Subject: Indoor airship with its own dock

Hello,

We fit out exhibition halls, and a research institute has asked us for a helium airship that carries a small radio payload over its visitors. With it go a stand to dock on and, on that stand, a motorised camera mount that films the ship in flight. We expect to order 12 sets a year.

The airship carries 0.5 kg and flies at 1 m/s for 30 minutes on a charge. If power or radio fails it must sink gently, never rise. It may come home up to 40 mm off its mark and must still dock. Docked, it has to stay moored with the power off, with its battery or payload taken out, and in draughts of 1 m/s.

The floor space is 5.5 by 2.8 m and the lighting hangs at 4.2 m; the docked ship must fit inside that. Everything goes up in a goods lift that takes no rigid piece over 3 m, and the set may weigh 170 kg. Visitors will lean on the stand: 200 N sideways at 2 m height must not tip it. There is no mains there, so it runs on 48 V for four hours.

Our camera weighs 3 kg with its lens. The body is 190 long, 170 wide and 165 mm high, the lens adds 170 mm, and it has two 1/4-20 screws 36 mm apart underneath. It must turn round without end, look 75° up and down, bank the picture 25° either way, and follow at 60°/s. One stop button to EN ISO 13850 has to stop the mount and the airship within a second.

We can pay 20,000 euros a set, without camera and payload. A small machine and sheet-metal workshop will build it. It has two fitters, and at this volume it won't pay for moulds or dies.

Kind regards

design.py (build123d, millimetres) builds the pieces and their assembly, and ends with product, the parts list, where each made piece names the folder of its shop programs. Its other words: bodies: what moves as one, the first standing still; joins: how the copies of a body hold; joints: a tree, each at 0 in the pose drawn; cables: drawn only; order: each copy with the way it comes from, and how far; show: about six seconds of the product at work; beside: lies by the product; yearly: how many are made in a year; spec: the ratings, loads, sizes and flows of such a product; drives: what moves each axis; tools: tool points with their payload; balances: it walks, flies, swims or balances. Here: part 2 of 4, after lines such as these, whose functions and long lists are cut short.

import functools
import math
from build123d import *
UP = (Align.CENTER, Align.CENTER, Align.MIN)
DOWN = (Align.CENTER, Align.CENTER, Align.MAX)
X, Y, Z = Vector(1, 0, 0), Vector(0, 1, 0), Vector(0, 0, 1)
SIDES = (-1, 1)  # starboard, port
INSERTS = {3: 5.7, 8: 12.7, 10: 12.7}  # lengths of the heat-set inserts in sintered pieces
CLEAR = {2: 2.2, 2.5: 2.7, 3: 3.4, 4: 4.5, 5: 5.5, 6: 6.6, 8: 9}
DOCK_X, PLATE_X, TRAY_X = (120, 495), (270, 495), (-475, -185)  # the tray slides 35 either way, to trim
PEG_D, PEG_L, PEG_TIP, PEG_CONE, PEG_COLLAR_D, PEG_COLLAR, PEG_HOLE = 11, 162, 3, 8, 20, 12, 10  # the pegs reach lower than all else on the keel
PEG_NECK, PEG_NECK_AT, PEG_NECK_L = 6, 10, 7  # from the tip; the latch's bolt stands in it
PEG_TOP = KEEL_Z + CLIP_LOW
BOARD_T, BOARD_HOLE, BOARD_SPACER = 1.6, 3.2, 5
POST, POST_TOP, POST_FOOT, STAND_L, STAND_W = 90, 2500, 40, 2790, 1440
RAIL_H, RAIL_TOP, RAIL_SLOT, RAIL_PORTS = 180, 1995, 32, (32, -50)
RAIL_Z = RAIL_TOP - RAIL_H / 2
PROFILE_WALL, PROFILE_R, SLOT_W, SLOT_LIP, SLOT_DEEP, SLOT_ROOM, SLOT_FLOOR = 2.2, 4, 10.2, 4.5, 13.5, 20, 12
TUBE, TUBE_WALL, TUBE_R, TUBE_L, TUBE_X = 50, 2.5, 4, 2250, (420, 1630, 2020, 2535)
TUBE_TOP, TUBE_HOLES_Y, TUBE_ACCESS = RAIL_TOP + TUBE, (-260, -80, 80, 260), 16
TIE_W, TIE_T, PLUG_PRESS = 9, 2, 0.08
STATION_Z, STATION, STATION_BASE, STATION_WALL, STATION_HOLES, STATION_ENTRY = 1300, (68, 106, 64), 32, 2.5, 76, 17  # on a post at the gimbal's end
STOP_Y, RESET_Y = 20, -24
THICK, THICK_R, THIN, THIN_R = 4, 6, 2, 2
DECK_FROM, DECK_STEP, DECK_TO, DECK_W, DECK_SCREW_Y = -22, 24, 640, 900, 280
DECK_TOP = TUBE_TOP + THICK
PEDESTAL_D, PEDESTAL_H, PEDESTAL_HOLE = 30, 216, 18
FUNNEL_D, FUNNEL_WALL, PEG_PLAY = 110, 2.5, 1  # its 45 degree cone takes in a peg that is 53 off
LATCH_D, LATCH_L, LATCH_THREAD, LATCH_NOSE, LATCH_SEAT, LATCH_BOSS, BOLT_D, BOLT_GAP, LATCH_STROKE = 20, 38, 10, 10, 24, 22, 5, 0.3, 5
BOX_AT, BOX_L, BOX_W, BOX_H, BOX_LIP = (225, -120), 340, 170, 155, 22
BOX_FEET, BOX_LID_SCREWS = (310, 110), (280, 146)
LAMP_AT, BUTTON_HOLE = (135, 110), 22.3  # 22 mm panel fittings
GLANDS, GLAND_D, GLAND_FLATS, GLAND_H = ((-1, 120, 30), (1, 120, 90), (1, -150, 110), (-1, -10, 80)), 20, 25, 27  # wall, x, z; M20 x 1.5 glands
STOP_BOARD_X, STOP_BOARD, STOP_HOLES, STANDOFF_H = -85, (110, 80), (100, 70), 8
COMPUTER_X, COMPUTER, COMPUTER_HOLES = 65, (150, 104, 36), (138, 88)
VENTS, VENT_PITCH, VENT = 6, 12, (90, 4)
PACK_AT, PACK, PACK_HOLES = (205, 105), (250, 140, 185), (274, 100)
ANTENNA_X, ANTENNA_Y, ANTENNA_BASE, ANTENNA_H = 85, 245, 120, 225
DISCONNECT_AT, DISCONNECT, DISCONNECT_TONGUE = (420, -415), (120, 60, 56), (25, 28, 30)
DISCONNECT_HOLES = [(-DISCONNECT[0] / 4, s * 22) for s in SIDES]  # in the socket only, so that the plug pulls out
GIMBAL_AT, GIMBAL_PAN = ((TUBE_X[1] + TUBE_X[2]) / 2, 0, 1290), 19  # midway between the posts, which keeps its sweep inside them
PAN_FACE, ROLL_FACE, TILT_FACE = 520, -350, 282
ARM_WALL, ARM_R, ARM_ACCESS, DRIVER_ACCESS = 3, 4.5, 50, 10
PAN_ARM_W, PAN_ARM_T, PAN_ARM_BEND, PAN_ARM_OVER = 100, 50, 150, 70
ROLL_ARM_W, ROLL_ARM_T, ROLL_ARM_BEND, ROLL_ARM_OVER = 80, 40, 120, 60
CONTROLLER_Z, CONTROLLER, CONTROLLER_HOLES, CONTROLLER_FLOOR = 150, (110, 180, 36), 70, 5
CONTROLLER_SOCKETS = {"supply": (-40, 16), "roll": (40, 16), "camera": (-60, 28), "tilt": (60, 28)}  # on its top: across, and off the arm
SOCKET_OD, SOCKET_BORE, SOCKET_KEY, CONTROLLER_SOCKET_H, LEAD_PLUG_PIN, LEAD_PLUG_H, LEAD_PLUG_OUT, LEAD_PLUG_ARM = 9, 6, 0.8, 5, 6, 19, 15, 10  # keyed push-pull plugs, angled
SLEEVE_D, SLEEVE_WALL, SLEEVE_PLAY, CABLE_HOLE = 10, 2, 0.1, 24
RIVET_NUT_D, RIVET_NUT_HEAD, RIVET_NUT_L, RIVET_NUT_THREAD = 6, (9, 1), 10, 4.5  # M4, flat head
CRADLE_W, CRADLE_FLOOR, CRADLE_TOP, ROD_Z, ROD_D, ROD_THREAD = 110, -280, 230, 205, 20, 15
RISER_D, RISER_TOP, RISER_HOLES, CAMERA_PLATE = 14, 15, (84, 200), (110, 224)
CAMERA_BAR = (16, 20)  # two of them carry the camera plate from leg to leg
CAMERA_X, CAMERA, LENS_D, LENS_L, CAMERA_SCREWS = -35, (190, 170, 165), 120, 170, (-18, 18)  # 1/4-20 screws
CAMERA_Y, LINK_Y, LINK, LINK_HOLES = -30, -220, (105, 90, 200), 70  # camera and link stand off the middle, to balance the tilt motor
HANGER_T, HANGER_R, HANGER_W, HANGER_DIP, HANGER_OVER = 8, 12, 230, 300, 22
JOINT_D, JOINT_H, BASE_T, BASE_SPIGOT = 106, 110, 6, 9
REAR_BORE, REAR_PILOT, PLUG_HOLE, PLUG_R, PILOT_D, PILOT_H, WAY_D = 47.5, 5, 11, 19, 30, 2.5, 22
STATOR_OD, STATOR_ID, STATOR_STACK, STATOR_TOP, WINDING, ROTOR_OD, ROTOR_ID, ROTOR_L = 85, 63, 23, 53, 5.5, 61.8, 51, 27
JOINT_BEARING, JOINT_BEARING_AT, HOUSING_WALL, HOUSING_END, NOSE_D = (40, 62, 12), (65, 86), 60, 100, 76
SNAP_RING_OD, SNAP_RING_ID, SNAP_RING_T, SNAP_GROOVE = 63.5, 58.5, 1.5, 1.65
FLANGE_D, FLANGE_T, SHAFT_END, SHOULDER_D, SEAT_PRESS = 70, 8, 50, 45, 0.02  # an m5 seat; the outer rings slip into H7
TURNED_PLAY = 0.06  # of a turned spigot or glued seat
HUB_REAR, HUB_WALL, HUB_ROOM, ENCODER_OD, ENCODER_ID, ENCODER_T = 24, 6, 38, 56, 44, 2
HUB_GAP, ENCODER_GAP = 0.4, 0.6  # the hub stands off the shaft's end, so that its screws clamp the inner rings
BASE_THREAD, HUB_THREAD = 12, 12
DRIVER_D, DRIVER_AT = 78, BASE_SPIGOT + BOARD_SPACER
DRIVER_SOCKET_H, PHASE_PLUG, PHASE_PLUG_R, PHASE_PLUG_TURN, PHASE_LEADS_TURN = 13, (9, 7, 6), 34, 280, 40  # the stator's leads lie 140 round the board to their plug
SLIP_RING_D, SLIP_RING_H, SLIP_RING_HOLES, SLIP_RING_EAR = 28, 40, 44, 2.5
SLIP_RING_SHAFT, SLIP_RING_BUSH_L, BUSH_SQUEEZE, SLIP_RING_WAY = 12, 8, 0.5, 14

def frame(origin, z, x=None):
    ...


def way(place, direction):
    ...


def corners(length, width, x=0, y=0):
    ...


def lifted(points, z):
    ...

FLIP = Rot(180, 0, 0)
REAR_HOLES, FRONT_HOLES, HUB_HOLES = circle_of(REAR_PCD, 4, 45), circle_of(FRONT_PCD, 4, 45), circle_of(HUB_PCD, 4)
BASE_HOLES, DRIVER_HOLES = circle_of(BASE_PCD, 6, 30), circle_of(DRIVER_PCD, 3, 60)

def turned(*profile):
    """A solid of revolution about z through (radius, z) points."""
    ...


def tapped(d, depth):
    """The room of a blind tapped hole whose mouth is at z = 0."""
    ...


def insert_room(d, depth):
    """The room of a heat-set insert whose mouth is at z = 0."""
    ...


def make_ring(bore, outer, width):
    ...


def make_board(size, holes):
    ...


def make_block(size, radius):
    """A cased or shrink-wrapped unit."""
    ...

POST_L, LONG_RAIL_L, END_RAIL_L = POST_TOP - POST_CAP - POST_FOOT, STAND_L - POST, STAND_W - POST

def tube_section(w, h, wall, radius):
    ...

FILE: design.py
def make_cross_tube():
    """Along y, with its underside on z = 0."""
    with BuildPart() as tube:
        with BuildSketch(Plane.XZ):
            with Locations((0, TUBE / 2)):
                add(tube_section(TUBE, TUBE, TUBE_WALL, TUBE_R))
        extrude(amount=TUBE_L / 2, both=True)
        with Locations(*[(0, y, TUBE / 2) for y in TUBE_HOLES_Y]):  # each screw holds one wall, and is reached through the other
            Cylinder(CLEAR[6] / 2, TUBE, align=UP, mode=Mode.SUBTRACT)
            Cylinder(TUBE_ACCESS / 2, TUBE, align=DOWN, mode=Mode.SUBTRACT)
        with Locations(*[(0, s * STAND_W / 2, TUBE / 2) for s in SIDES]):
            Cylinder(CLEAR[8] / 2, TUBE, align=DOWN, mode=Mode.SUBTRACT)
            Cylinder(TUBE_ACCESS / 2, TUBE, align=UP, mode=Mode.SUBTRACT)
    return tube.part


def make_plug(w, h, wall, radius):
    with BuildPart() as plug:
        with BuildSketch():
            RectangleRounded(w, h, radius)
        extrude(amount=5)
        chamfer(plug.faces().sort_by(Axis.Z)[-1].edges(), 1.5)
        extrude(tube_section(w - 2 * wall + PLUG_PRESS, h - 2 * wall + PLUG_PRESS, 1.4, radius - wall + 0.5), amount=-17)
    return plug.part


def make_tie():
    """Drawn shut on the slant round a rail, whose top is z = 0, and the tube on it."""
    wide, narrow = (POST * math.sqrt(2) + TIE_W) / 2, (TUBE * math.sqrt(2) + TIE_W) / 2
    loop = [(wide, -RAIL_H), (wide, 0), (narrow, TUBE), (-narrow, TUBE), (-wide, 0), (-wide, -RAIL_H)]
    with BuildPart() as tie:
        with BuildSketch(Plane.XZ):
            Polygon(*loop, align=None)
            offset(amount=TIE_T)
            with Locations((wide + 5, -20)):
                RectangleRounded(10, 14, 2)  # ratchet head
            Polygon(*loop, align=None, mode=Mode.SUBTRACT)
        extrude(amount=TIE_W / 2, both=True)
    return tie.part


def make_slot_nut(d=8):
    with BuildPart() as nut:
        with BuildSketch(Plane.YZ.offset(-8)):
            half = [(5, -7.5), (7.5, -5), (7.5, 0), (4.85, 0), (4.85, 1.8)]
            Polygon(*half, *[(-y, z) for y, z in half[::-1]], align=None)
        extrude(amount=22)
        Hole(d / 2)
    return nut.part


FOOT_HEX, FOOT_BALL, FOOT_BALL_Z = 28, 16, 11


def make_foot_stud():
    with BuildPart() as stud:
        Cylinder(6, 50, align=UP)
        chamfer(stud.edges().sort_by(Axis.Z)[-1], 1.05)
        with BuildSketch():
            RegularPolygon(8.5, 6, major_radius=False)
        extrude(amount=-7)
        Cylinder(4.6, FOOT_HEX - FOOT_BALL_Z, align=DOWN)
        with Locations((0, 0, FOOT_BALL_Z - FOOT_HEX)):
            Sphere(FOOT_BALL / 2)
    return stud.part


def make_foot_base():
    with BuildPart() as base:
        with Locations((0, 0, -FOOT_HEX)):
            add(turned((0, 0), (25, 0), (25, 3), (23.5, 5), (13.6, 11.6), (11.5, 14.8), (0, 14.8)))
        with Locations((0, 0, FOOT_BALL_Z - FOOT_HEX)):
            Sphere(FOOT_BALL / 2 + 0.1, mode=Mode.SUBTRACT)
    return base.part


# ---------------------------------------------------------------- Deck

# Folded sheet: the plane of its profile, the middle line of the sheet in that plane, thickness, inner radius and width
LID_X, WALL_Y = (BOX_L + THIN) / 2 + THIN_R, (BOX_W - THIN) / 2
HANGER_TOP, HANGER_FLOOR = TUBE_TOP - GIMBAL_AT[2], PAN_FACE + JOINT_H
HANGER_X, HANGER_Y = (TUBE_X[2] - TUBE_X[1]) / 2, (TUBE_HOLES_Y[2] - TUBE_HOLES_Y[1]) / 2


def both_ways(*half):
    return [(-u, v) for u, v in half[::-1]] + list(half)


FOLDS = {
    "deck": (Plane.XZ, [(DECK_FROM, THICK / 2 - TUBE), (DECK_STEP, THICK / 2 - TUBE), (DECK_STEP, THICK / 2), (DECK_TO, THICK / 2)], THICK, THICK_R, DECK_W),
    "box": (Plane.YZ, both_ways((WALL_Y, THIN / 2), (WALL_Y, BOX_H - THIN / 2), (BOX_W / 2 - BOX_LIP, BOX_H - THIN / 2)), THIN, THIN_R, BOX_L),
    "lid": (Plane.XZ, both_ways((LID_X, BOX_H + THIN / 2), (LID_X, 1)), THIN, THIN_R, BOX_W),
    "hanger": (Plane.XZ, both_ways((HANGER_DIP / 2, HANGER_FLOOR + HANGER_T / 2), (HANGER_DIP / 2, HANGER_TOP + HANGER_T / 2), (HANGER_X + HANGER_OVER, HANGER_TOP + HANGER_T / 2)), HANGER_T, HANGER_R, HANGER_W),
    "cradle": (Plane.YZ, both_ways((TILT_FACE - THICK / 2, CRADLE_FLOOR - THICK / 2), (TILT_FACE - THICK / 2, CRADLE_TOP)), THICK, THICK_R, CRADLE_W),
}


def folded(name):
    plane, line, thickness, radius, width = FOLDS[name]
    with BuildPart() as sheet:
        with BuildSketch(plane):
            with BuildLine():
                FilletPolyline(*line, radius=radius + thickness / 2)
            trace(line_width=thickness)
        extrude(amount=width / 2, both=True)
    return sheet.part


DECK_SCREWS = corners(*BOX_FEET, *BOX_AT) + corners(*PACK_HOLES, *PACK_AT) + [(DISCONNECT_AT[0] + x, DISCONNECT_AT[1] + y) for x, y in DISCONNECT_HOLES]
DECK_BOLTS = [(TUBE_X[0], y) for y in TUBE_HOLES_Y[::3]]
ANTENNAS = [(ANTENNA_X, s * ANTENNA_Y) for s in SIDES]


def make_deck():
    """In the stand's x and y, with its underside on z = 0."""
    with BuildPart() as deck:
        add(folded("deck"))
        fillet(deck.edges().filter_by(Axis.Z).group_by(Axis.X)[-1], 20)
        for size, places in ((5, DECK_SCREWS), (6, DECK_BOLTS), (8, ANTENNAS + [(x, 0) for x in DOCK_X] + [(0, s * DECK_SCREW_Y) for s in SIDES])):
            with Locations(*places):
                Hole(CLEAR[size] / 2)
    return deck.part


PEG_SEAT, THROAT_R = PEG_TOP - PEG_L - DECK_TOP, (PEG_D + PEG_PLAY) / 2
LATCH_AT = frame((0, 0, PEG_SEAT + PEG_NECK_AT + BOLT_GAP + BOLT_D / 2), X, Z) * Pos(0, 0, LATCH_SEAT)  # on a pedestal; its x points up


def make_pedestal():
    r, rim = PEDESTAL_D / 2, FUNNEL_D / 2
    with BuildPart() as pedestal:
        with Locations(LATCH_AT):
            Cylinder(LATCH_BOSS / 2, LATCH_SEAT, align=DOWN)
        add(turned((0, 0), (r, 0), (r, PEDESTAL_H - FUNNEL_WALL - (rim + 1 - r)), (rim + 1, PEDESTAL_H - FUNNEL_WALL), (rim + 1, PEDESTAL_H), (0, PEDESTAL_H)))
        add(turned((0, PEG_SEAT), (PEG_TIP / 2 + 0.3, PEG_SEAT), (THROAT_R, PEG_SEAT + PEG_CONE), (THROAT_R, PEDESTAL_H - (rim - THROAT_R)), (rim, PEDESTAL_H), (0, PEDESTAL_H)), mode=Mode.SUBTRACT)
        with Locations(LATCH_AT):
            add(insert_room(LATCH_THREAD, INSERTS[LATCH_THREAD] + 1), mode=Mode.SUBTRACT)
            Cylinder(BOLT_D / 2 + 0.25, LATCH_SEAT, align=DOWN, mode=Mode.SUBTRACT)
        with Locations(FLIP):
            add(insert_room(8, PEDESTAL_HOLE), mode=Mode.SUBTRACT)
    return pedestal.part


BOLT_TIP, BOLT_END = PEG_NECK / 2 + BOLT_GAP - LATCH_SEAT, 20


def make_latch_case():
    with BuildPart() as case:
        Cylinder(LATCH_D / 2, LATCH_L, align=UP)
        chamfer(case.edges().filter_by(GeomType.CIRCLE), 0.5)
        Cylinder(LATCH_THREAD / 2, LATCH_NOSE, align=DOWN)
        with Locations((0, 0, BOLT_END + LATCH_STROKE)):
            Cylinder(BOLT_D / 2 + 0.05, LATCH_L, align=DOWN, mode=Mode.SUBTRACT)
    return case.part


def make_latch_bolt():
    with BuildPart() as bolt:
        with Locations((0, 0, BOLT_TIP)):
            Cylinder(BOLT_D / 2, BOLT_END - BOLT_TIP, align=UP)
        chamfer(bolt.edges().sort_by(Axis.Z)[0], 0.3)
    return bolt.part


def on_wall(side, x, z):
    return frame((x, side * BOX_W / 2, z), Y * side, X)


STANDOFFS = corners(*STOP_HOLES, STOP_BOARD_X) + corners(*COMPUTER_HOLES, COMPUTER_X)


def make_control_box():
    with BuildPart() as box:
        add(folded("box"))
        for d, z, places in ((CLEAR[5], 0, corners(*BOX_FEET)), (4.2, 0, STANDOFFS), (5.4, BOX_H, corners(*BOX_LID_SCREWS))):
            with Locations(*[(x, y, z) for x, y in places]):
                Cylinder(d / 2, 3 * THIN, mode=Mode.SUBTRACT)
        with Locations(on_wall(-1, *LAMP_AT)):
            Cylinder(BUTTON_HOLE / 2, 3 * THIN, mode=Mode.SUBTRACT)
        with Locations(*[on_wall(*g) for g in GLANDS]):
            Cylinder(GLAND_D / 2 + 0.1, 3 * THIN, mode=Mode.SUBTRACT)
    return box.part


def make_box_lid():
    with BuildPart() as lid:
        add(folded("lid"))
        with Locations(*corners(*BOX_LID_SCREWS)):
            Hole(CLEAR[4] / 2)
        with BuildSketch(Plane.YZ):
            with Locations((0, BOX_H / 2)):
                with GridLocations(0, VENT_PITCH, 1, VENTS):
                    SlotOverall(*VENT)
        extrude(amount=BOX_L, both=True, mode=Mode.SUBTRACT)
    return lid.part


def make_stop_board():
    return make_board(STOP_BOARD, STOP_HOLES)


def make_computer():
    with BuildPart() as computer:
        Box(*COMPUTER[:2], BOARD_T, align=UP)
        Box(COMPUTER[0] - 26, *COMPUTER[1:], align=UP)
        with Locations((0, 0, COMPUTER[2])):
            with GridLocations(0, 10, 1, 10):
                Box(COMPUTER[0], 6, 20, mode=Mode.SUBTRACT)  # cooling fins
        with Locations(*corners(*COMPUTER_HOLES)):
            Hole(BOARD_HOLE / 2)
    return computer.part


STATION_SCREWS, STATION_GLAND = [(0, s * STATION_HOLES / 2) for s in SIDES], frame((0, STATION[1] / 2, STATION_ENTRY), Y, Z)


def make_station_base():
    with BuildPart() as base:
        with BuildSketch():
            RectangleRounded(*STATION[:2], 5)
        extrude(amount=STATION_BASE)
        offset(amount=-STATION_WALL, openings=base.faces().sort_by(Axis.Z)[-1])
        with Locations(STATION_GLAND):
            Cylinder(GLAND_D / 2 + 2, 8, align=DOWN)
            Cylinder(GLAND_D / 2, 8, align=DOWN, mode=Mode.SUBTRACT)
        with Locations(*STATION_SCREWS):
            Cylinder(CLEAR[5] / 2, STATION_WALL, align=UP, mode=Mode.SUBTRACT)
    return base.part


def make_station_lid():
    with BuildPart() as lid:
        with BuildSketch(Plane.XY.offset(STATION_BASE)):
            RectangleRounded(*STATION[:2], 5)
        extrude(amount=STATION[2] - STATION_BASE)
        offset(amount=-STATION_WALL, openings=lid.faces().sort_by(Axis.Z)[0])
        with Locations((0, STOP_Y), (0, RESET_Y)):
            Hole(BUTTON_HOLE / 2)
        with Locations(*lifted(corners(STATION[0] - 13, STATION[1] - 13), STATION[2])):
            Cylinder(3, 3, mode=Mode.SUBTRACT)  # its sunk screws
    return lid.part


def make_reset_button():
    return turned((0, -40), (14.5, -40), (14.5, -STATION_WALL), (11, -STATION_WALL), (11, 0), (14.75, 0), (14.75, 11), (11.5, 11), (11.5, 10), (0, 10))


def make_stop_button():
    return turned((0, -13), (11, -13), (11, 0), (14.75, 0), (14.75, 11), (0, 11))


def make_stop_button_head():
    return turned((0, 11), (10, 11), (10, 20), (20, 20), (20, 32), (16, 37), (0, 39))


def make_stop_contacts():
    with BuildPart() as contacts:
        Cylinder(14.5, 14, align=DOWN)
        with Locations((0, 0, -14)):
            Box(38, 20, 31, align=DOWN)
        Cylinder(11, 12, align=DOWN, mode=Mode.SUBTRACT)
    return contacts.part


def make_lamp():
    return turned((0, -35), (9, -35), (9, -14), (11, -14), (11, 0), (14.5, 0), (14.5, 9), (11, 15), (0, 17))


def make_gland_nut(bore=GLAND_D):
    with BuildPart() as nut:
        with BuildSketch():
            RegularPolygon(GLAND_FLATS / 2, 6, major_radius=False)
            Circle(bore / 2, mode=Mode.SUBTRACT)
        extrude(amount=6)
    return nut.part


def make_cable_gland():
    r, bore = GLAND_D / 2, 6.5
    with BuildPart() as gland:
        add(turned((bore, -9), (r, -9), (r, 9), (GLAND_FLATS / 2, 9), (GLAND_FLATS / 2, GLAND_H - 6), (r - 1, GLAND_H), (bore, GLAND_H)))
        add(make_gland_nut(2 * bore))
    return gland.part


def make_battery_pack():
    with BuildPart() as pack:
        with BuildSketch():
            RectangleRounded(*PACK[:2], 12)
        extrude(amount=PACK[2])
        fillet(pack.faces().sort_by(Axis.Z)[-1].edges(), 8)
        Box(PACK_HOLES[0] + 16, PACK_HOLES[1] + 16, THIN, align=UP)
        with Locations(*corners(*PACK_HOLES)):
            Hole(CLEAR[5] / 2)
    return pack.part


def make_antenna_base():
    with BuildPart() as base:
        add(turned((0, -16), (4, -16), (4, 0), (25, 0), (25, ANTENNA_BASE - 15), (19, ANTENNA_BASE), (0, ANTENNA_BASE)))
    return base.part


def make_antenna_radome():
    with BuildPart() as radome:
        Cylinder(16, ANTENNA_H - ANTENNA_BASE, align=UP)
        fillet(radome.edges().sort_by(Axis.Z)[-1], 12)
    return radome.part


def make_disconnect():
    """The socket, which is screwed down; the two halves meet at x = 0."""
    with BuildPart() as socket:
        with Locations((-DISCONNECT[0] / 4, 0)):
            add(make_block((DISCONNECT[0] / 2, *DISCONNECT[1:]), 2))
        with Locations((0, 0, DISCONNECT[2] / 2)):
            Box(*DISCONNECT_TONGUE, align=(Align.MAX, Align.CENTER, Align.CENTER), mode=Mode.SUBTRACT)
        with Locations(*lifted(DISCONNECT_HOLES, DISCONNECT[2])):
            CounterBoreHole(CLEAR[5] / 2, 5.5, DISCONNECT[2] - THIN)
    return socket.part


def make_disconnect_plug():
    with BuildPart() as plug:
        with Locations((DISCONNECT[0] / 4, 0, 1)):
            add(make_block((DISCONNECT[0] / 2, DISCONNECT[1] - 2, DISCONNECT[2] - 2), 6))
        with Locations((0, 0, DISCONNECT[2] / 2)):
            Box(*DISCONNECT_TONGUE, align=(Align.MAX, Align.CENTER, Align.CENTER))
        with Locations(*[(DISCONNECT[0] / 4, s * DISCONNECT[1] / 2) for s in SIDES]):
            with GridLocations(10, 0, 4, 1):
                Cylinder(3, DISCONNECT[2], align=UP, mode=Mode.SUBTRACT)  # grip
    return plug.part


# ---------------------------------------------------------------- Gimbal joint

SEAT_R, SHAFT_R, BEARING_W = JOINT_BEARING[1] / 2, JOINT_BEARING[0] / 2, JOINT_BEARING[2]
SHOULDER_Z, FLANGE_Z, ROTOR_TOP = JOINT_BEARING_AT[1] + BEARING_W, JOINT_H - FLANGE_T, STATOR_TOP + 2
STATOR_SEAT_R, HUB_SOCKET_R = (STATOR_OD + TURNED_PLAY) / 2, SHAFT_R + (SEAT_PRESS + TURNED_PLAY) / 2
ROTOR_SEAT_R, ENCODER_SEAT_R = (ROTOR_ID - TURNED_PLAY) / 2, (ENCODER_ID - TURNED_PLAY) / 2
HOUSING_OUTSIDE = [(NOSE_D / 2 - 1, HOUSING_END), (NOSE_D / 2, HOUSING_END - 1), (NOSE_D / 2, HOUSING_WALL + 18), (JOINT_D / 2, HOUSING_WALL + 6), (JOINT_D / 2, BASE_T + 0.5), (JOINT_D / 2 - 0.5, BASE_T)]
HOUSING_INSIDE = [(STATOR_SEAT_R + 0.5, BASE_T), (STATOR_SEAT_R, BASE_T + 0.5), (STATOR_SEAT_R, STATOR_TOP), (STATOR_OD / 2 - 1.2, STATOR_TOP), (STATOR_OD / 2 - 1.2, HOUSING_WALL),
                  (SEAT_R + 0.5, HOUSING_WALL), (SEAT_R, HOUSING_WALL + 0.5), (SEAT_R, SHOULDER_Z), (SEAT_R - 2, SHOULDER_Z), (SEAT_R - 2, HOUSING_END)]
BASE_OUTSIDE = [(STATOR_OD / 2 - 0.5, BASE_SPIGOT), (STATOR_OD / 2, BASE_SPIGOT - 0.5), (STATOR_OD / 2, BASE_T), (JOINT_D / 2, BASE_T), (JOINT_D / 2, 0)]
BASE_INSIDE = [(ARM_ACCESS / 2 + 0.5, 0), (ARM_ACCESS / 2, 0.5), (ARM_ACCESS / 2, REAR_PILOT), (REAR_BORE / 2, REAR_PILOT), (REAR_BORE / 2, BASE_SPIGOT)]
SHAFT_OUTSIDE = [(SHAFT_R - 0.5, SHAFT_END), (SHAFT_R + SEAT_PRESS / 2, SHAFT_END + 0.5), (SHAFT_R + SEAT_PRESS / 2, SHOULDER_Z), (SHOULDER_D / 2, SHOULDER_Z), (SHOULDER_D / 2, FLANGE_Z), (FLANGE_D / 2, FLANGE_Z), (FLANGE_D / 2, JOINT_H)]
SHAFT_PILOT = [(PILOT_D / 2 - 0.55, JOINT_H + PILOT_H), (PILOT_D / 2 - 0.05, JOINT_H + PILOT_H - 0.5), (PILOT_D / 2 - 0.05, JOINT_H)]
HUB_OUTSIDE = [(ENCODER_SEAT_R - 0.3, HUB_REAR - ENCODER_T), (ENCODER_SEAT_R, HUB_REAR - ENCODER_T + 0.3), (ENCODER_SEAT_R, HUB_REAR), (ROTOR_SEAT_R - 0.5, HUB_REAR),
               (ROTOR_SEAT_R, HUB_REAR + 0.5), (ROTOR_SEAT_R, ROTOR_TOP), (ROTOR_ID / 2 + 2, ROTOR_TOP), (ROTOR_ID / 2 + 2, ROTOR_TOP + 3)]
HUB_NOSE = [(SHOULDER_D / 2, JOINT_BEARING_AT[0]), (SHOULDER_D / 2, ROTOR_TOP + 3)]
HUB_SOCKET = [(HUB_SOCKET_R + 0.3, JOINT_BEARING_AT[0]), (HUB_SOCKET_R, JOINT_BEARING_AT[0] - 0.3), (HUB_SOCKET_R, SHAFT_END - HUB_GAP), (WAY_D / 2, SHAFT_END - HUB_GAP)]
HUB_RECESS = [(HUB_ROOM / 2, HUB_REAR - ENCODER_T), (HUB_ROOM / 2, SHAFT_END - HUB_WALL), (WAY_D / 2, SHAFT_END - HUB_WALL)]
SPACER_OD, SPACER_ID, SPACER_L = JOINT_BEARING[1] - 0.1, JOINT_BEARING[1] - 4, JOINT_BEARING_AT[1] - JOINT_BEARING_AT[0] - BEARING_W
INNER_SPACER_ID, IDLE_SPACER_L, SINK_D = JOINT_BEARING[0] + 0.2, SPACER_L + BEARING_W, 6.8
PILOT_RING_OD, PILOT_RING_L, PILOT_RING_LEAD = ARM_ACCESS - TURNED_PLAY, REAR_PILOT + ARM_WALL + 1, 0.5


def make_joint_housing():
    with BuildPart() as housing:
        add(turned(*HOUSING_OUTSIDE, *HOUSING_INSIDE))
        with Locations((0, 0, JOINT_BEARING_AT[0])):
            Cylinder(SNAP_RING_OD / 2, SNAP_GROOVE, align=DOWN, mode=Mode.SUBTRACT)
        with Locations(*[Pos(x, y, BASE_T) * FLIP for x, y in BASE_HOLES]):
            add(tapped(3, BASE_THREAD), mode=Mode.SUBTRACT)
    return housing.part


def make_joint_base():
    with BuildPart() as base:
        add(turned(*BASE_OUTSIDE, *BASE_INSIDE))
        for d, places in ((5, REAR_HOLES), (3, DRIVER_HOLES)):
            with Locations(*places):
                Hole(d / 2)
        with Locations(*[Pos(x, y) * FLIP for x, y in BASE_HOLES]):
            CounterSinkHole(CLEAR[3] / 2, SINK_D / 2, counter_sink_angle=90)
    return base.part


def make_joint_shaft():
    with BuildPart() as shaft:
        add(turned((WAY_D / 2, SHAFT_END), *SHAFT_OUTSIDE, *SHAFT_PILOT[::-1], (WAY_D / 2, JOINT_H + PILOT_H)))
        with Locations(*[(x, y, FLANGE_Z) for x, y in FRONT_HOLES]):
            Cylinder(2.5, FLANGE_T, align=UP, mode=Mode.SUBTRACT)
        with Locations(*[Pos(x, y, SHAFT_END) * FLIP for x, y in HUB_HOLES]):
            add(tapped(3, HUB_THREAD), mode=Mode.SUBTRACT)
    return shaft.part


def make_rotor_hub():
    with BuildPart() as hub:
        add(turned(*HUB_OUTSIDE, *HUB_NOSE[::-1], *HUB_SOCKET, *HUB_RECESS[::-1]))
        with Locations(*HUB_HOLES):
            Hole(CLEAR[3] / 2)
    return hub.part


def make_bearing_spacer():
    return make_ring(SPACER_ID, SPACER_OD, SPACER_L)


def make_inner_spacer():
    return make_ring(INNER_SPACER_ID, SHOULDER_D, SPACER_L)


def make_idle_spacer():
    return make_ring(INNER_SPACER_ID, SHOULDER_D, IDLE_SPACER_L)


def make_pilot_ring():
    """Centres a joint's base on the hole in its arm."""
    with BuildPart() as ring:
        add(make_ring(REAR_BORE, PILOT_RING_OD, PILOT_RING_L))
        chamfer(ring.faces().sort_by(Axis.Z)[-1].outer_wire().edges(), PILOT_RING_LEAD)
    return ring.part


def make_snap_ring():
    with BuildPart() as ring:
        add(make_ring(SNAP_RING_ID, SNAP_RING_OD, SNAP_RING_T))
        Box(SNAP_RING_OD, 8, 4 * SNAP_RING_T, align=(Align.MIN, Align.CENTER, Align.CENTER), mode=Mode.SUBTRACT)
    return ring.part


def make_stator():
    with BuildPart() as stator:
        Cylinder(STATOR_OD / 2, STATOR_STACK, align=DOWN)
        with Locations((0, 0, WINDING)):
            Cylinder(STATOR_OD / 2 - 2.2, STATOR_STACK + 2 * WINDING, align=DOWN)
        Hole(STATOR_ID / 2)
        with Locations((0, 0, WINDING), (0, 0, -STATOR_STACK - WINDING)):
            with PolarLocations((STATOR_OD + STATOR_ID) / 4, 18):
                Box(14, 1, 8, mode=Mode.SUBTRACT)  # between the coils
    return stator.part


def keyed_pin():
    """The pin of a lead's plug, and the room for it in a socket whose mouth is at z = 0."""
    with BuildPart() as pin:
        Cylinder(SOCKET_BORE / 2, LEAD_PLUG_PIN, align=DOWN)
        with Locations((SOCKET_BORE / 2 - SOCKET_KEY, 0)):
            Box(SOCKET_BORE, SOCKET_BORE, LEAD_PLUG_PIN, align=(Align.MIN, Align.CENTER, Align.MAX), mode=Mode.SUBTRACT)
    return pin.part


def make_lead_plug():
    """Its lead leaves along x."""
    with BuildPart() as plug:
        Cylinder(SOCKET_OD / 2, LEAD_PLUG_H, align=UP)
        with Locations(frame((0, 0, LEAD_PLUG_OUT), X)):
            Cylinder(SOCKET_OD / 2 - 1, LEAD_PLUG_ARM, align=UP)
        add(keyed_pin())
    return plug.part


DRIVER_SOCKET = Pos(PLUG_R, 0, DRIVER_AT - DRIVER_SOCKET_H) * FLIP  # in a joint
PHASE_PLUG_AT = Rot(0, 0, PHASE_PLUG_TURN) * Pos(PHASE_PLUG_R, 0, DRIVER_AT + BOARD_T)


def make_motor_driver():
    with BuildPart() as driver:
        add(make_ring(WAY_D + 4, DRIVER_D, BOARD_T))
        with Locations((0, 0, BOARD_T)):
            with Locations(*[Rot(0, 0, turn) * Pos(33, 0) for turn in (90, 105, 120, 135, 150, 215)]):
                Box(6, 5, 1.2, align=UP)  # the bridge's transistors
            with Locations(Rot(0, 0, 255) * Pos(28, 0)):
                Box(10, 10, 1.5, align=UP)
        with Locations(Pos(0, 0, -DRIVER_AT) * PHASE_PLUG_AT):
            Box(*PHASE_PLUG, align=UP)  # keyed socket, with the stator's plug in it
        with Locations(Pos(0, 0, -DRIVER_AT) * DRIVER_SOCKET):
            Cylinder(SOCKET_OD / 2, DRIVER_SOCKET_H, align=DOWN)
            add(keyed_pin(), mode=Mode.SUBTRACT)
        with Locations(*DRIVER_HOLES):
            Hole(BOARD_HOLE / 2)
    return driver.part


def make_encoder_head():
    with BuildPart() as head:
        with Locations(((ENCODER_OD + ENCODER_ID) / 4, 0)):
            Box(9, 16, HUB_REAR - ENCODER_T - ENCODER_GAP - DRIVER_AT - BOARD_T, align=UP)
    return head.part


def make_slip_ring_body():
    with BuildPart() as body:
        with BuildSketch():
            SlotCenterToCenter(SLIP_RING_HOLES, 10, rotation=90)
            with Locations(*[(0, s * SLIP_RING_HOLES / 2) for s in SIDES]):
                Circle(CLEAR[3] / 2, mode=Mode.SUBTRACT)
        extrude(amount=SLIP_RING_EAR)
        Cylinder(SLIP_RING_D / 2, SLIP_RING_H, align=UP)
        Cylinder(WAY_D / 2 + 0.1, SLIP_RING_H - 6, align=UP, mode=Mode.SUBTRACT)
    return body.part


def make_slip_ring_rotor():
    with BuildPart() as rotor:
        with Locations((0, 0, SLIP_RING_H - 6.2)):
            Cylinder(WAY_D / 2 - 0.05, SLIP_RING_H - 6.7, align=DOWN)
        with Locations((0, 0, 1)):
            Cylinder(SLIP_RING_SHAFT / 2, HANGER_T + SHAFT_END + SLIP_RING_BUSH_L + 3, align=DOWN)
    return rotor.part


def make_slip_ring_bush():
    return make_ring(SLIP_RING_SHAFT - BUSH_SQUEEZE, WAY_D + BUSH_SQUEEZE, SLIP_RING_BUSH_L)


# ---------------------------------------------------------------- Gimbal arms and cradle

PAN_ARM_Z, PAN_ARM_X = PAN_FACE - PAN_ARM_T / 2, ROLL_FACE - JOINT_H - PAN_ARM_T / 2
ROLL_ARM_X, ROLL_ARM_Y = ROLL_FACE + ROLL_ARM_T / 2, TILT_FACE + JOINT_H + ROLL_ARM_T / 2
PAN_ARM_PATH = [(PAN_ARM_OVER, 0, PAN_ARM_Z), (PAN_ARM_X, 0, PAN_ARM_Z), (PAN_ARM_X, 0, -PAN_ARM_OVER)]
ROLL_ARM_PATH = [(ROLL_ARM_OVER, ROLL_ARM_Y, 0), (ROLL_ARM_X, ROLL_ARM_Y, 0), (ROLL_ARM_X, -ROLL_ARM_Y, 0), (ROLL_ARM_OVER, -ROLL_ARM_Y, 0)]

# Rear faces of the joints, with z toward the output and x toward the driver's socket: pan, roll, tilt, and the tilt's idle side
JOINTS = [frame((0, 0, PAN_FACE + JOINT_H), -Z, Y), frame((ROLL_FACE - JOINT_H, 0, 0), X, Z)] + [frame((0, s * (TILT_FACE + JOINT_H), 0), -Y * s, -X) for s in (1, -1)]
CONTROLLER_AT = frame((PAN_ARM_X - PAN_ARM_T / 2, 0, CONTROLLER_Z), -X, Z)
CONTROLLER_SCREWS = corners(CONTROLLER_HOLES, CONTROLLER_HOLES)
SOCKETS = {name: frame((CONTROLLER[0] / 2 + CONTROLLER_SOCKET_H, y, z), X, Y * -math.copysign(1, y)) for name, (y, z) in CONTROLLER_SOCKETS.items()}
CABLE_HOLE_AT = CONTROLLER_AT * Pos(CONTROLLER[0] / 2 + CONTROLLER_SOCKET_H + LEAD_PLUG_OUT, 0)


def rear_holes(joint, depth):
    """Holes in the tube that carries a joint, as (mouth with z out of the wall, diameter)."""
    walls = (joint, joint * Pos(0, 0, -depth) * FLIP)
    return [(wall * Pos(x, y), CLEAR[5]) for wall in walls for x, y in REAR_HOLES] + [(wall, ARM_ACCESS) for wall in walls]


def front_holes(joint, depth):
    """The same for the tube that a joint turns."""
    near = [(joint * Pos(x, y, JOINT_H) * FLIP, CLEAR[5]) for x, y in FRONT_HOLES] + [(joint * Pos(0, 0, JOINT_H) * FLIP, PILOT_D)]
    return near + [(joint * Pos(x, y, JOINT_H + depth), DRIVER_ACCESS) for x, y in FRONT_HOLES]


PAN_ARM_HOLES = front_holes(JOINTS[0], PAN_ARM_T) + rear_holes(JOINTS[1], PAN_ARM_T) + [(CABLE_HOLE_AT, CABLE_HOLE)] + [(CONTROLLER_AT * Pos(x, y), RIVET_NUT_D) for x, y in CONTROLLER_SCREWS]
ROLL_ARM_HOLES = front_holes(JOINTS[1], ROLL_ARM_T) + rear_holes(JOINTS[2], ROLL_ARM_T) + rear_holes(JOINTS[3], ROLL_ARM_T)


def bent_arm(path, bend, depth, width, toward, holes):
    with BuildPart() as arm:
        with BuildLine() as middle:
            FilletPolyline(*path, radius=bend)
        with BuildSketch(Plane(path[0], x_dir=toward, z_dir=-X)):
            add(tube_section(depth, width, ARM_WALL, ARM_R))
        sweep(path=middle.wire())
        for mouth, d in holes:
            with Locations(mouth):
                Cylinder(d / 2, 4 * ARM_WALL, mode=Mode.SUBTRACT)
    return arm.part


def make_pan_arm():
    return bent_arm(PAN_ARM_PATH, PAN_ARM_BEND, PAN_ARM_T, PAN_ARM_W, -Z, PAN_ARM_HOLES)


def make_roll_arm():
    return bent_arm(ROLL_ARM_PATH, ROLL_ARM_BEND, ROLL_ARM_T, ROLL_ARM_W, -Y, ROLL_ARM_HOLES)


def sleeve_length(depth):
    return depth - 2 * ARM_WALL - SLEEVE_PLAY


def make_sleeve(depth):
    """Stands between a tube's walls round a joint's screw, so that both walls carry the joint."""
    return make_ring(SLEEVE_D - 2 * SLEEVE_WALL, SLEEVE_D, sleeve_length(depth))


def make_pan_arm_sleeve():
    return make_sleeve(PAN_ARM_T)


def make_roll_arm_sleeve():
    return make_sleeve(ROLL_ARM_T)


def make_hole_plug():
    r = ARM_ACCESS / 2
    return turned((0, 3), (r, 3), (r + 4, 1), (r + 4, 0), (r, 0), (r, -ARM_WALL), (r + 0.5, -ARM_WALL), (r - 0.5, -8), (r - 1.5, -8), (r - 1.5, 1), (0, 1))


def make_cable_bush():
    r = (CABLE_HOLE + PLUG_PRESS) / 2
    return turned((r - 2.5, 0.5), (r - 1.5, 1.5), (r + 1.5, 1.5), (r + 1.5, 0), (r, 0), (r, -ARM_WALL), (r - 0.7, -ARM_WALL), (r - 0.7, -8), (r - 2.5, -8))


def make_rivet_nut():
    r, (across, high) = RIVET_NUT_D / 2, RIVET_NUT_HEAD
    return turned((2.35, high), (across / 2, high), (across / 2, 0), (r, 0), (r, -RIVET_NUT_L), (2, -RIVET_NUT_L), (2, RIVET_NUT_THREAD - RIVET_NUT_L), (2.35, RIVET_NUT_THREAD - RIVET_NUT_L))


SLIP_RING_SCREWS = [(s * SLIP_RING_HOLES / 2, 0) for s in SIDES]
HANGER_HOLES = ((CLEAR[6], HANGER_TOP, corners(2 * HANGER_X, 2 * HANGER_Y)), (CLEAR[5], HANGER_FLOOR, REAR_HOLES), (SLIP_RING_WAY, HANGER_FLOOR, [(0, 0)]), (PLUG_HOLE, HANGER_FLOOR, [(0, PLUG_R)]))


def make_hanger():
    with BuildPart() as hanger:
        add(folded("hanger"))
        for d, z, places in (*HANGER_HOLES, (3, HANGER_FLOOR, SLIP_RING_SCREWS)):
            with Locations(*lifted(places, z)):
                Cylinder(d / 2, HANGER_T, align=UP, mode=Mode.SUBTRACT)
    return hanger.part


BAR_ENDS = [(s * RISER_HOLES[0] / 2, RISER_TOP - THICK - CAMERA_BAR[1] / 2) for s in SIDES]  # x and z
RISERS, BAR_HOLES = corners(*RISER_HOLES, 0, CAMERA_Y), [s * RISER_HOLES[1] / 2 - CAMERA_Y for s in SIDES]
LINK_SCREWS = [(s * LINK_HOLES / 2, LINK_Y) for s in SIDES]


def make_cradle():
    with BuildPart() as cradle:
        add(folded("cradle"))
        fillet(cradle.edges().filter_by(Axis.Y).group_by(Axis.Z)[-1], 40)
        with BuildSketch(Plane.XZ):
            Circle(PILOT_D / 2 + 0.1)
            with Locations(*FRONT_HOLES):
                Circle(CLEAR[5] / 2)
            with Locations((0, ROD_Z), *BAR_ENDS):
                Circle(CLEAR[6] / 2)
            for low, high in ((CRADLE_FLOOR + 35, -55), (55, ROD_Z - 30)):
                with Locations((0, (low + high) / 2)):
                    RectangleRounded(CRADLE_W - 44, high - low, 20)
        extrude(amount=TILT_FACE, both=True, mode=Mode.SUBTRACT)
        for d, places in ((CLEAR[6], RISERS), (CLEAR[5], LINK_SCREWS)):
            with Locations(*[(x, y, CRADLE_FLOOR) for x, y in places]):
                Cylinder(d / 2, THICK, align=DOWN, mode=Mode.SUBTRACT)
    return cradle.part


ROD_L, RISER_L = 2 * (TILT_FACE - THICK), RISER_TOP - THICK - CAMERA_BAR[1] - CRADLE_FLOOR


def tapped_rod(d, length):
    with BuildPart() as rod:
        Cylinder(d / 2, length)
        with Locations(Pos(0, 0, length / 2), FLIP * Pos(0, 0, length / 2)):
            add(tapped(6, ROD_THREAD), mode=Mode.SUBTRACT)
    return rod.part


def make_top_rod():
    return tapped_rod(ROD_D, ROD_L)


def make_riser():
    return tapped_rod(RISER_D, RISER_L)


def make_camera_bar():
    """Along z, with y up."""
    with BuildPart() as bar:
        Box(*CAMERA_BAR, ROD_L)
        with Locations(Pos(0, 0, ROD_L / 2), FLIP * Pos(0, 0, ROD_L / 2)):
            add(tapped(6, ROD_THREAD), mode=Mode.SUBTRACT)
        with Locations(*[frame((0, 0, z), Y) for z in BAR_HOLES]):
            Cylinder(CLEAR[6] / 2, CAMERA_BAR[1], mode=Mode.SUBTRACT)
    return bar.part


def make_camera_plate():
    with BuildPart() as plate:
        with BuildSketch():
            RectangleRounded(*CAMERA_PLATE, 12)
            with Locations(*corners(*RISER_HOLES)):
                Circle(CLEAR[6] / 2, mode=Mode.SUBTRACT)
            with Locations(*[(x, 0) for x in CAMERA_SCREWS]):
                SlotCenterToCenter(20, 6.6, mode=Mode.SUBTRACT)  # the camera slides here until it balances
            with Locations(*[(0, s * RISER_HOLES[1] / 4) for s in SIDES]):
                RectangleRounded(RISER_HOLES[0] - CAMERA_BAR[0], 50, 12, mode=Mode.SUBTRACT)
        extrude(amount=THICK)
    return plate.part


def make_camera():
    front, middle = CAMERA_X + CAMERA[0] / 2, CAMERA[2] / 2
    with BuildPart() as camera:
        with Locations((CAMERA_X, 0)):
            Box(*CAMERA, align=UP)
        chamfer(camera.edges(), 10)
        with Locations(frame((front, 0, middle), X)):
            add(turned((0, 0), (45, 0), (45, 20), (LENS_D / 2 - 6, 24), (LENS_D / 2 - 6, 60), (LENS_D / 2 - 3, 62), (LENS_D / 2 - 3, 100), (LENS_D / 2 - 6, 102), (LENS_D / 2 - 6, 130),
                       (LENS_D / 2, 136), (LENS_D / 2, LENS_L), (LENS_D / 2 - 4, LENS_L), (LENS_D / 2 - 12, LENS_L - 18), (0, LENS_L - 12)))
        with Locations(frame((CAMERA_X - CAMERA[0] / 2, 0, middle), -X, Y)):
            Box(120, 80, 4, mode=Mode.SUBTRACT)  # screen
        with Locations(*[(x, 0) for x in CAMERA_SCREWS]):
            Cylinder(6.35 / 2, 9, align=UP, mode=Mode.SUBTRACT)
    return camera.part


def make_video_link():
    with BuildPart() as link:
        Box(*LINK, align=UP)
        fillet(link.edges().filter_by(Axis.Z), 8)
        with Locations(*[(s * 30, 0, LINK[2]) for s in SIDES]):
            Cylinder(6, 60, align=UP)  # stub aerials
        with Locations(*[(s * LINK_HOLES / 2, 0) for s in SIDES]):
            Cylinder(2.5, 10, align=UP, mode=Mode.SUBTRACT)
    return link.part


def make_gimbal_controller():
    with BuildPart() as controller:
        with BuildSketch():
            RectangleRounded(*CONTROLLER[:2], 12)
        extrude(amount=CONTROLLER[2])
        chamfer(controller.faces().sort_by(Axis.Z)[-1].edges(), 4)
        with Locations(*[(x, y, CONTROLLER[2]) for x, y in CONTROLLER_SCREWS]):
            CounterBoreHole(CLEAR[4] / 2, 4.5, CONTROLLER[2] - CONTROLLER_FLOOR)
        with Locations(*SOCKETS.values()):
            Cylinder(SOCKET_OD / 2, CONTROLLER_SOCKET_H + 2, align=DOWN)
            add(keyed_pin(), mode=Mode.SUBTRACT)
    return controller.part


# ---------------------------------------------------------------- Screws and nuts

HEADS = {  # diameter, height, key
    "ISO4762": {2: (3.8, 2, 1.5), 2.5: (4.5, 2.5, 2), 3: (5.5, 3, 2.5), 4: (7, 4, 3), 5: (8.5, 5, 4), 6: (10, 6, 5), 6.35: (9.5, 6.35, 4.8), 8: (13, 8, 6)},
    "ISO7380": {4: (7.6, 2.2, 2.5), 6: (10.5, 3.3, 4), 10: (17.5, 5.5, 6)},
    "ISO10642": {3: (6.72, 1.86, 2)},
    "TAPPING": {2.2: (4.2, 1.8, 1.4), 3.5: (6.6, 2.9, 2.5)},
}
NUTS = {"ISO4032 M2": (2, 4, 1.6), "ISO10511 M3": (3, 5.5, 4), "ISO10511 M5": (5, 8, 6.2), "ISO10511 M6": (6, 10, 7), "ISO4032 M8": (8, 13, 6.8), "ISO4035 M12": (12, 18, 6)}


def make_screw(kind, d, length):
    across, high, key = HEADS[kind][d]
    r, top = across / 2, 0 if kind == "ISO10642" else high
    head = {"ISO4762": [(d / 2, 0), (r, 0), (r, high * 0.9), (r - high * 0.1, high)], "ISO10642": [(d / 2, -high), (r, 0)]}.get(kind, [(d / 2, 0), (r, 0), (r, high * 0.2), (r * 0.75, high * 0.7), (r * 0.45, high)])
    with BuildPart() as screw:
        add(turned((0, -length), (d * 0.4, -length), (d / 2, d * 0.1 - length), *head, (0, top)))
        with BuildSketch(Plane.XY.offset(top)):
            RegularPolygon(key / 2, 6, major_radius=False)
        extrude(amount=-high * 0.55, mode=Mode.SUBTRACT)
    return screw.part


def make_nut(name):
    d, flats, high = NUTS[name]
    with BuildPart() as nut:
        with BuildSketch():
            RegularPolygon(flats / 2, 6, major_radius=False)
        extrude(amount=high * 0.75 if name.startswith("ISO10511") else high)
        Cylinder(flats / 2 - 0.25, high, align=UP)
        Hole(d / 2)
    return nut.part


def make_clinch_nut():
    return turned((2, -0.9), (2.7, -0.9), (2.7, 0), (3.95, 0), (3.95, 2), (2, 2))


# ---------------------------------------------------------------- Where the copies go, and in what order

# Screws in the tapped metal of gimbal, motors and servo horns are set with threadlocker.
PLACES, BODIES, JOINS, DRIVES = {}, {"stand": []}, [], []


class Build:
    """A sub-assembly. It books each copy with its place, body and joins, and the step that fits it."""

    def __init__(self, body):
        self.body, self.steps = body, []

    def book(self, piece, place, body=None, **joins):
        PLACES.setdefault(piece, []).append(place)
        copy = f"{piece}-{len(PLACES[piece])}"
        BODIES.setdefault(body or self.body, []).append(copy)
        for kind, others in joins.items():
            JOINS.extend([copy, other, kind] for other in ([others] if isinstance(others, str) else others))
        return copy

    def put(self, copies, come=Z, travel=30):
        self.steps.append({"put": copies, "from": list(come), "travel": travel} if self.steps else {"put": copies})

    def fit(self, piece, place, come=Z, travel=30, body=None, **joins):
        """One copy, which comes along a direction of its own frame."""
        copy = self.book(piece, place, body, **joins)
        self.put([copy], way(place, come), travel)
        return copy

    def each(self, piece, place, points, turn=Location(), travel=25, body=None, **joins):
        """A pattern of copies, which come along their own z."""
        copies = [self.book(piece, place * Pos(*p) * turn, body, **joins) for p in points]
        self.put(copies, way(place * turn, Z), travel)
        return copies

    def thread_in(self, piece, place, moves, **joins):
        """One copy, which comes by several straight moves; they are listed from its place outward."""
        self.steps.append({"put": [self.book(piece, place, **joins)], "path": [list(move) for move in moves]})

    def wind(self, piece, place, **joins):
        self.steps.append({"put": [self.book(piece, place, **joins)], "in_place": "wound"})

    def take(self, name, group, come, travel):
        self.steps.append({"group": name, "steps": group.steps})
        self.put(["@" + name], come, travel)


def drive(joint, by, rated, peak, speed):
    DRIVES.append({"joint": joint, "by": by, "rated": rated, "peak": peak, "speed": speed, "brake": False})


HERE = Location()
SIDE_NAMES = {-1: "starboard", 1: "port"}
ORDER = Build("stand")

# The stand
posts = {}
for k, (x, y) in enumerate(corners(STAND_L, STAND_W, STAND_L / 2), 1):
    leg = Build("stand")
    posts[x, y] = leg.fit("Post", Pos(x, y, POST_FOOT))
    foot = Build("stand")
    foot.put([foot.book(piece, Pos(x, y, FOOT_HEX)) for piece in ("Foot stud", "Foot base")])
    foot.fit("Thin nut M12", Pos(x, y, POST_FOOT - NUTS["ISO4035 M12"][2]), travel=50)
    leg.take(f"foot {k}", foot, -Z, 45)
    ORDER.take(f"leg {k}", leg, Z, 100)

RAILS = [("Long rail", frame((STAND_L / 2, s * STAND_W / 2, RAIL_Z), X, Y), LONG_RAIL_L, [x - STAND_L / 2 for x in TUBE_X]) for s in SIDES]
RAILS += [("End rail", frame((0, 0, RAIL_Z), Y, -X), END_RAIL_L, [s * DECK_SCREW_Y for s in SIDES]), ("End rail", frame((STAND_L, 0, RAIL_Z), -Y, X), END_RAIL_L, [])]
rails = []
for k, (piece, place, length, nuts) in enumerate(RAILS, 1):
    beam = Build("stand")
    rails.append(beam.fit(piece, place))
    for z in nuts:
        beam.fit("Slot nut", place * frame((0, RAIL_H / 2 - SLOT_LIP, z), Y, Z), X, length / 2 - z + 20)
    for end in (HERE, Rot(0, 180, 0)):  # the heads slide down the posts' slots, and are drawn tight through the key holes
        beam.each("Button screw M10x25", place * end, [(0, y, length / 2 + SLOT_LIP) for y in RAIL_PORTS])
    ORDER.take(f"rail {k}", beam, Z, POST_TOP - RAIL_TOP + RAIL_H + 10)

for x in TUBE_X:
    tube = ORDER.fit("Cross tube", Pos(x, 0, RAIL_TOP))
    ORDER.each("Cap screw M8x14", HERE, [(x, s * STAND_W / 2, RAIL_TOP + TUBE_WALL) for s in SIDES], travel=TUBE + 15)
    for s in SIDES:
        ORDER.fit("Tube plug", frame((x, s * TUBE_L / 2, RAIL_TOP + TUBE / 2), Y * s, X), press=tube)
        ORDER.wind("Tie", Pos(x, s * STAND_W / 2, RAIL_TOP) * Rot(0, 0, 45), tie=rails[s > 0])

STATION_AT = frame((STAND_L + POST / 2, -STAND_W / 2, STATION_Z), X, Y)
STOP_BUTTON = STATION_AT * Pos(0, STOP_Y, STATION[2])
for x, y in STATION_SCREWS:
    ORDER.fit("Slot nut M5", STATION_AT * Pos(x, y, -SLOT_LIP) * Rot(0, 0, 90), X, POST_TOP - STATION_Z + STATION[1])
ORDER.fit("Station base", STATION_AT)
ORDER.each("Cap screw M5x12", STATION_AT, lifted(STATION_SCREWS, STATION_WALL), travel=STATION_BASE + 15)
ORDER.fit("Cable gland", STATION_AT * STATION_GLAND, travel=12)
ORDER.put([ORDER.book(piece, place) for piece, place in (("Station lid", STATION_AT), ("Stop button", STOP_BUTTON), ("Stop button head", STOP_BUTTON),
          ("Stop contacts", STOP_BUTTON * Pos(0, 0, -STATION_WALL)), ("Reset button", STATION_AT * Pos(0, RESET_Y, STATION[2])))], X)
for (x, y), post in posts.items():
    ORDER.fit("Post cap", Pos(x, y, POST_FOOT + POST_L), press=post)

# The control box and the deck
BOX = Pos(*BOX_AT, DECK_TOP)
STOP_BOARD_AT, COMPUTER_AT = BOX * Pos(STOP_BOARD_X, 0, STANDOFF_H), BOX * Pos(COMPUTER_X, 0, STANDOFF_H)
LAMP, LATCHES = BOX * on_wall(-1, *LAMP_AT), {f"{name} latch": Pos(x, 0, DECK_TOP) * LATCH_AT for name, x in zip(("aft", "fore"), DOCK_X)}
box = Build("stand")
tray = box.fit("Control box", BOX)
box.each("Standoff", BOX, STANDOFFS, travel=15, press=tray)
box.each("Clinch nut", BOX, lifted(corners(*BOX_LID_SCREWS), BOX_H - THIN), FLIP, 10, press=tray)
for g in GLANDS:
    box.fit("Cable gland", BOX * on_wall(*g), travel=12)
    box.fit("Gland nut", BOX * on_wall(*g) * Pos(0, 0, -THIN) * FLIP, travel=10)
box.fit("Stop board", STOP_BOARD_AT, travel=BOX_H)
box.fit("Computer", COMPUTER_AT, travel=BOX_H)
box.each("Cap screw M3x6", BOX, lifted(STANDOFFS, STANDOFF_H + BOARD_T))
box.fit("Lamp", LAMP, travel=40)
box.fit("Lamp nut", LAMP * Pos(0, 0, -THIN) * FLIP, travel=40)

deck = Build("stand")
deck.fit("Deck", Pos(0, 0, TUBE_TOP))
deck.take("control box", box, Z, 30)
deck.fit("Battery pack", Pos(*PACK_AT, DECK_TOP))
deck.fit("Disconnect", Pos(*DISCONNECT_AT, DECK_TOP))
deck.each("Cap screw M5x16", HERE, lifted(DECK_SCREWS, DECK_TOP + THIN), travel=DISCONNECT[2] + 20)
deck.each("Lock nut M5", HERE, lifted(DECK_SCREWS, TUBE_TOP), FLIP)
deck.fit("Disconnect plug", Pos(*DISCONNECT_AT, DECK_TOP), X)
deck.fit("Box lid", BOX, travel=BOX_H + 5)
deck.each("Button screw M4x8", BOX, lifted(corners(*BOX_LID_SCREWS), BOX_H + THIN))
bolts = {}
for x, (name, place) in zip(DOCK_X, LATCHES.items()):
    pedestal = Build("stand")
    funnel = pedestal.fit("Pedestal", Pos(x, 0, DECK_TOP))
    pedestal.fit("Insert M8x12.7", Pos(x, 0, DECK_TOP) * FLIP, press=funnel)
    pedestal.fit("Insert M10x12.7", place, press=funnel)
    case, bolts[name] = pedestal.book("Latch case", place), pedestal.book("Latch bolt", place, name)
    pedestal.put([case, bolts[name]], X)
    drive(name, [case, bolts[name]], 5, 8, 100)
    deck.take(f"pedestal with the {name}", pedestal, Z, 30)
deck.each("Cap screw M8x20", HERE, [(x, 0, TUBE_TOP) for x in DOCK_X], FLIP)
for x, y in ANTENNAS:
    deck.put([deck.book("Antenna base", Pos(x, y, DECK_TOP)), deck.book("Antenna radome", Pos(x, y, DECK_TOP + ANTENNA_BASE))])
deck.each("Nut M8", HERE, lifted(ANTENNAS, TUBE_TOP), FLIP)
ORDER.take("deck", deck, Z, 100)
ORDER.each("Cap screw M8x16", HERE, [(0, s * DECK_SCREW_Y, RAIL_TOP + THICK) for s in SIDES])
ORDER.each("Cap screw M6x16", HERE, lifted(DECK_BOLTS, DECK_TOP))
ORDER.each("Lock nut M6", HERE, lifted(DECK_BOLTS, TUBE_TOP - TUBE_WALL), FLIP, TUBE + 10)

# The gimbal
MOUNT = Pos(*GIMBAL_AT)
GIMBAL = MOUNT * Rot(0, 0, GIMBAL_PAN)
CAMERA_AT, LINK_AT = GIMBAL * Pos(0, CAMERA_Y, RISER_TOP), GIMBAL * Pos(0, LINK_Y, CRADLE_FLOOR)


def gimbal_joint(fixed_at, moving_at, fixed, moving, axis=None):
    """One joint, built on the bench. Without an axis to drive it has no motor, encoder or board, and one bearing, which floats:
    its housing is pushed 1.5 in while the cradle enters the roll arm, and the screws draw it out to the leg."""
    joint, hub, base = Build(fixed), Build(moving), Build(fixed)
    housing = joint.fit("Joint housing", fixed_at)
    rear, inner_rings, driver = way(fixed_at, -Z), [], None
    if not axis:
        joint.fit("Idle spacer", moving_at * Pos(0, 0, SHOULDER_Z - IDLE_SPACER_L), -Z, SHOULDER_Z, moving)
    for z in JOINT_BEARING_AT[::-1] if axis else JOINT_BEARING_AT[:1]:
        inner_rings.append(joint.book("Joint bearing inner ring", moving_at * Pos(0, 0, z), moving))
        joint.put([joint.book("Joint bearing outer ring", fixed_at * Pos(0, 0, z)), inner_rings[-1]], rear, z + BEARING_W)
        if z == JOINT_BEARING_AT[1]:
            joint.fit("Bearing spacer", fixed_at * Pos(0, 0, z - SPACER_L), -Z, z)
            joint.fit("Inner spacer", moving_at * Pos(0, 0, z - SPACER_L), -Z, z, moving)
    if axis:
        joint.fit("Snap ring", fixed_at * Pos(0, 0, JOINT_BEARING_AT[0] - SNAP_RING_T), -Z, JOINT_BEARING_AT[0], snap=housing)
    shaft = joint.fit("Joint shaft", moving_at, travel=JOINT_H - SHAFT_END, body=moving, press=inner_rings)
    carrier = hub.fit("Rotor hub", moving_at)
    if axis:
        rotor = hub.fit("Torque motor rotor", moving_at * Pos(0, 0, ROTOR_TOP - ROTOR_L), -Z, glue=carrier)
        hub.fit("Encoder ring", moving_at * Pos(0, 0, HUB_REAR - ENCODER_T), -Z, glue=carrier)
    joint.take(f"hub of {carrier}", hub, rear, JOINT_BEARING_AT[0])
    joint.each("Cap screw M3x16", moving_at, lifted(HUB_HOLES, SHAFT_END - HUB_WALL), FLIP, 50, moving)
    back = base.fit("Joint base", fixed_at)
    if axis:
        stator = joint.fit("Torque motor stator", fixed_at * Pos(0, 0, STATOR_TOP), -Z, HOUSING_WALL, glue=housing)
        drive(axis, [stator, rotor], 2.4, 6.7, 90)
        base.each("Board spacer", fixed_at, lifted(DRIVER_HOLES, BASE_SPIGOT))
        driver = base.fit("Motor driver", fixed_at * Pos(0, 0, DRIVER_AT))
        base.each("Cap screw M3x12", fixed_at, lifted(DRIVER_HOLES, DRIVER_AT + BOARD_T))
        base.fit("Encoder head", fixed_at * Pos(0, 0, DRIVER_AT + BOARD_T), solder=driver)
    joint.take(f"base of {housing}", base, rear, 30)  # the stator is plugged in while the base stands off
    joint.each("Countersunk screw M3x16", fixed_at, BASE_HOLES, FLIP)
    return joint, shaft, back, driver


def close_arm(arm, tube, piece, path, depth_along, body):
    for end in (0, -1):
        outward = (Vector(path[end]) - Vector(path[1 if end == 0 else -2])).normalized()
        arm.fit(piece, GIMBAL * frame(path[end], outward, depth_along[end]), body=body, press=tube)


def plug_in(build, place, depth, driver):
    """A driver's lead is plugged in through the access hole."""
    build.thread_in("Lead plug", place * DRIVER_SOCKET, [way(place, v) for v in (-Z * (LEAD_PLUG_PIN + 1), -X * PLUG_R, -Z * depth)], press=driver)


def bolt_from_behind(build, sleeve, place, depth, back):
    """Through the access hole go four sleeves and the pilot ring; then four screws through both walls of the tube into the joint's base."""
    for x, y in REAR_HOLES:
        build.thread_in(sleeve, place * Pos(x, y, -ARM_WALL) * FLIP, [way(place, v) for v in (Vector(-x, -y, 0), -Z * depth)])
    build.fit("Pilot ring", place * Pos(0, 0, REAR_PILOT - PILOT_RING_L), -Z, depth + 10, glue=back)
    build.each(f"Cap screw M5x{depth + 10}", place, lifted(REAR_HOLES, -depth), FLIP, depth + 15)


cradle, camera, roll_arm, pan_arm = Build("gimbal tilt"), Build("gimbal tilt"), Build("gimbal roll"), Build("gimbal pan")
cradle.fit("Cradle", GIMBAL)
cradle.fit("Top rod", GIMBAL * frame((0, 0, ROD_Z), Y, X), X, CRADLE_W)
for x, z in BAR_ENDS:
    cradle.fit("Camera bar", GIMBAL * frame((x, 0, z), -Y, X), X * math.copysign(1, x))
backs, drivers = {}, {}
for s, place, axis in ((1, GIMBAL * JOINTS[2], "gimbal tilt"), (-1, GIMBAL * JOINTS[3], None)):
    cradle.each("Cap screw M6x16", GIMBAL, [(x, s * TILT_FACE, z) for x, z in [(0, ROD_Z), *BAR_ENDS]], Rot(-90 * s, 0, 0))
    joint, _, backs[s], drivers[axis] = gimbal_joint(place, place, "gimbal roll", "gimbal tilt", axis)
    cradle.take(f"{SIDE_NAMES[s]} tilt joint", joint, way(place, -Z), 20)
    cradle.each("Cap screw M5x12", place, lifted(FRONT_HOLES, JOINT_H + THICK))
cradle.fit("Video link", LINK_AT, X, 2 * CRADLE_W)
cradle.each("Cap screw M5x12", GIMBAL, lifted(LINK_SCREWS, CRADLE_FLOOR - THICK), FLIP)
for x, y in RISERS:
    cradle.fit("Riser", GIMBAL * Pos(x, y, CRADLE_FLOOR + RISER_L / 2), X * math.copysign(1, x))
cradle.each("Cap screw M6x16", GIMBAL, lifted(RISERS, CRADLE_FLOOR - THICK), FLIP)
camera.fit("Camera plate", CAMERA_AT * Pos(0, 0, -THICK))
camera.fit("Camera", CAMERA_AT)
camera.each("Camera screw", CAMERA_AT, [(x, 0, -THICK) for x in CAMERA_SCREWS], FLIP)
cradle.steps += [{"group": "camera on its plate", "steps": camera.steps}, {"put": ["@camera on its plate"], "path": [[0, 0, 8], list(way(GIMBAL, X * 300))]}]
cradle.each("Cap screw M6x35", CAMERA_AT, corners(*RISER_HOLES), travel=40)

# Each arm's leads are drawn through it with a cord before its plugs go in
ROLL_JOINT, PAN_JOINT = GIMBAL * JOINTS[1], MOUNT * JOINTS[0]
roll_tube = roll_arm.fit("Roll arm", GIMBAL)
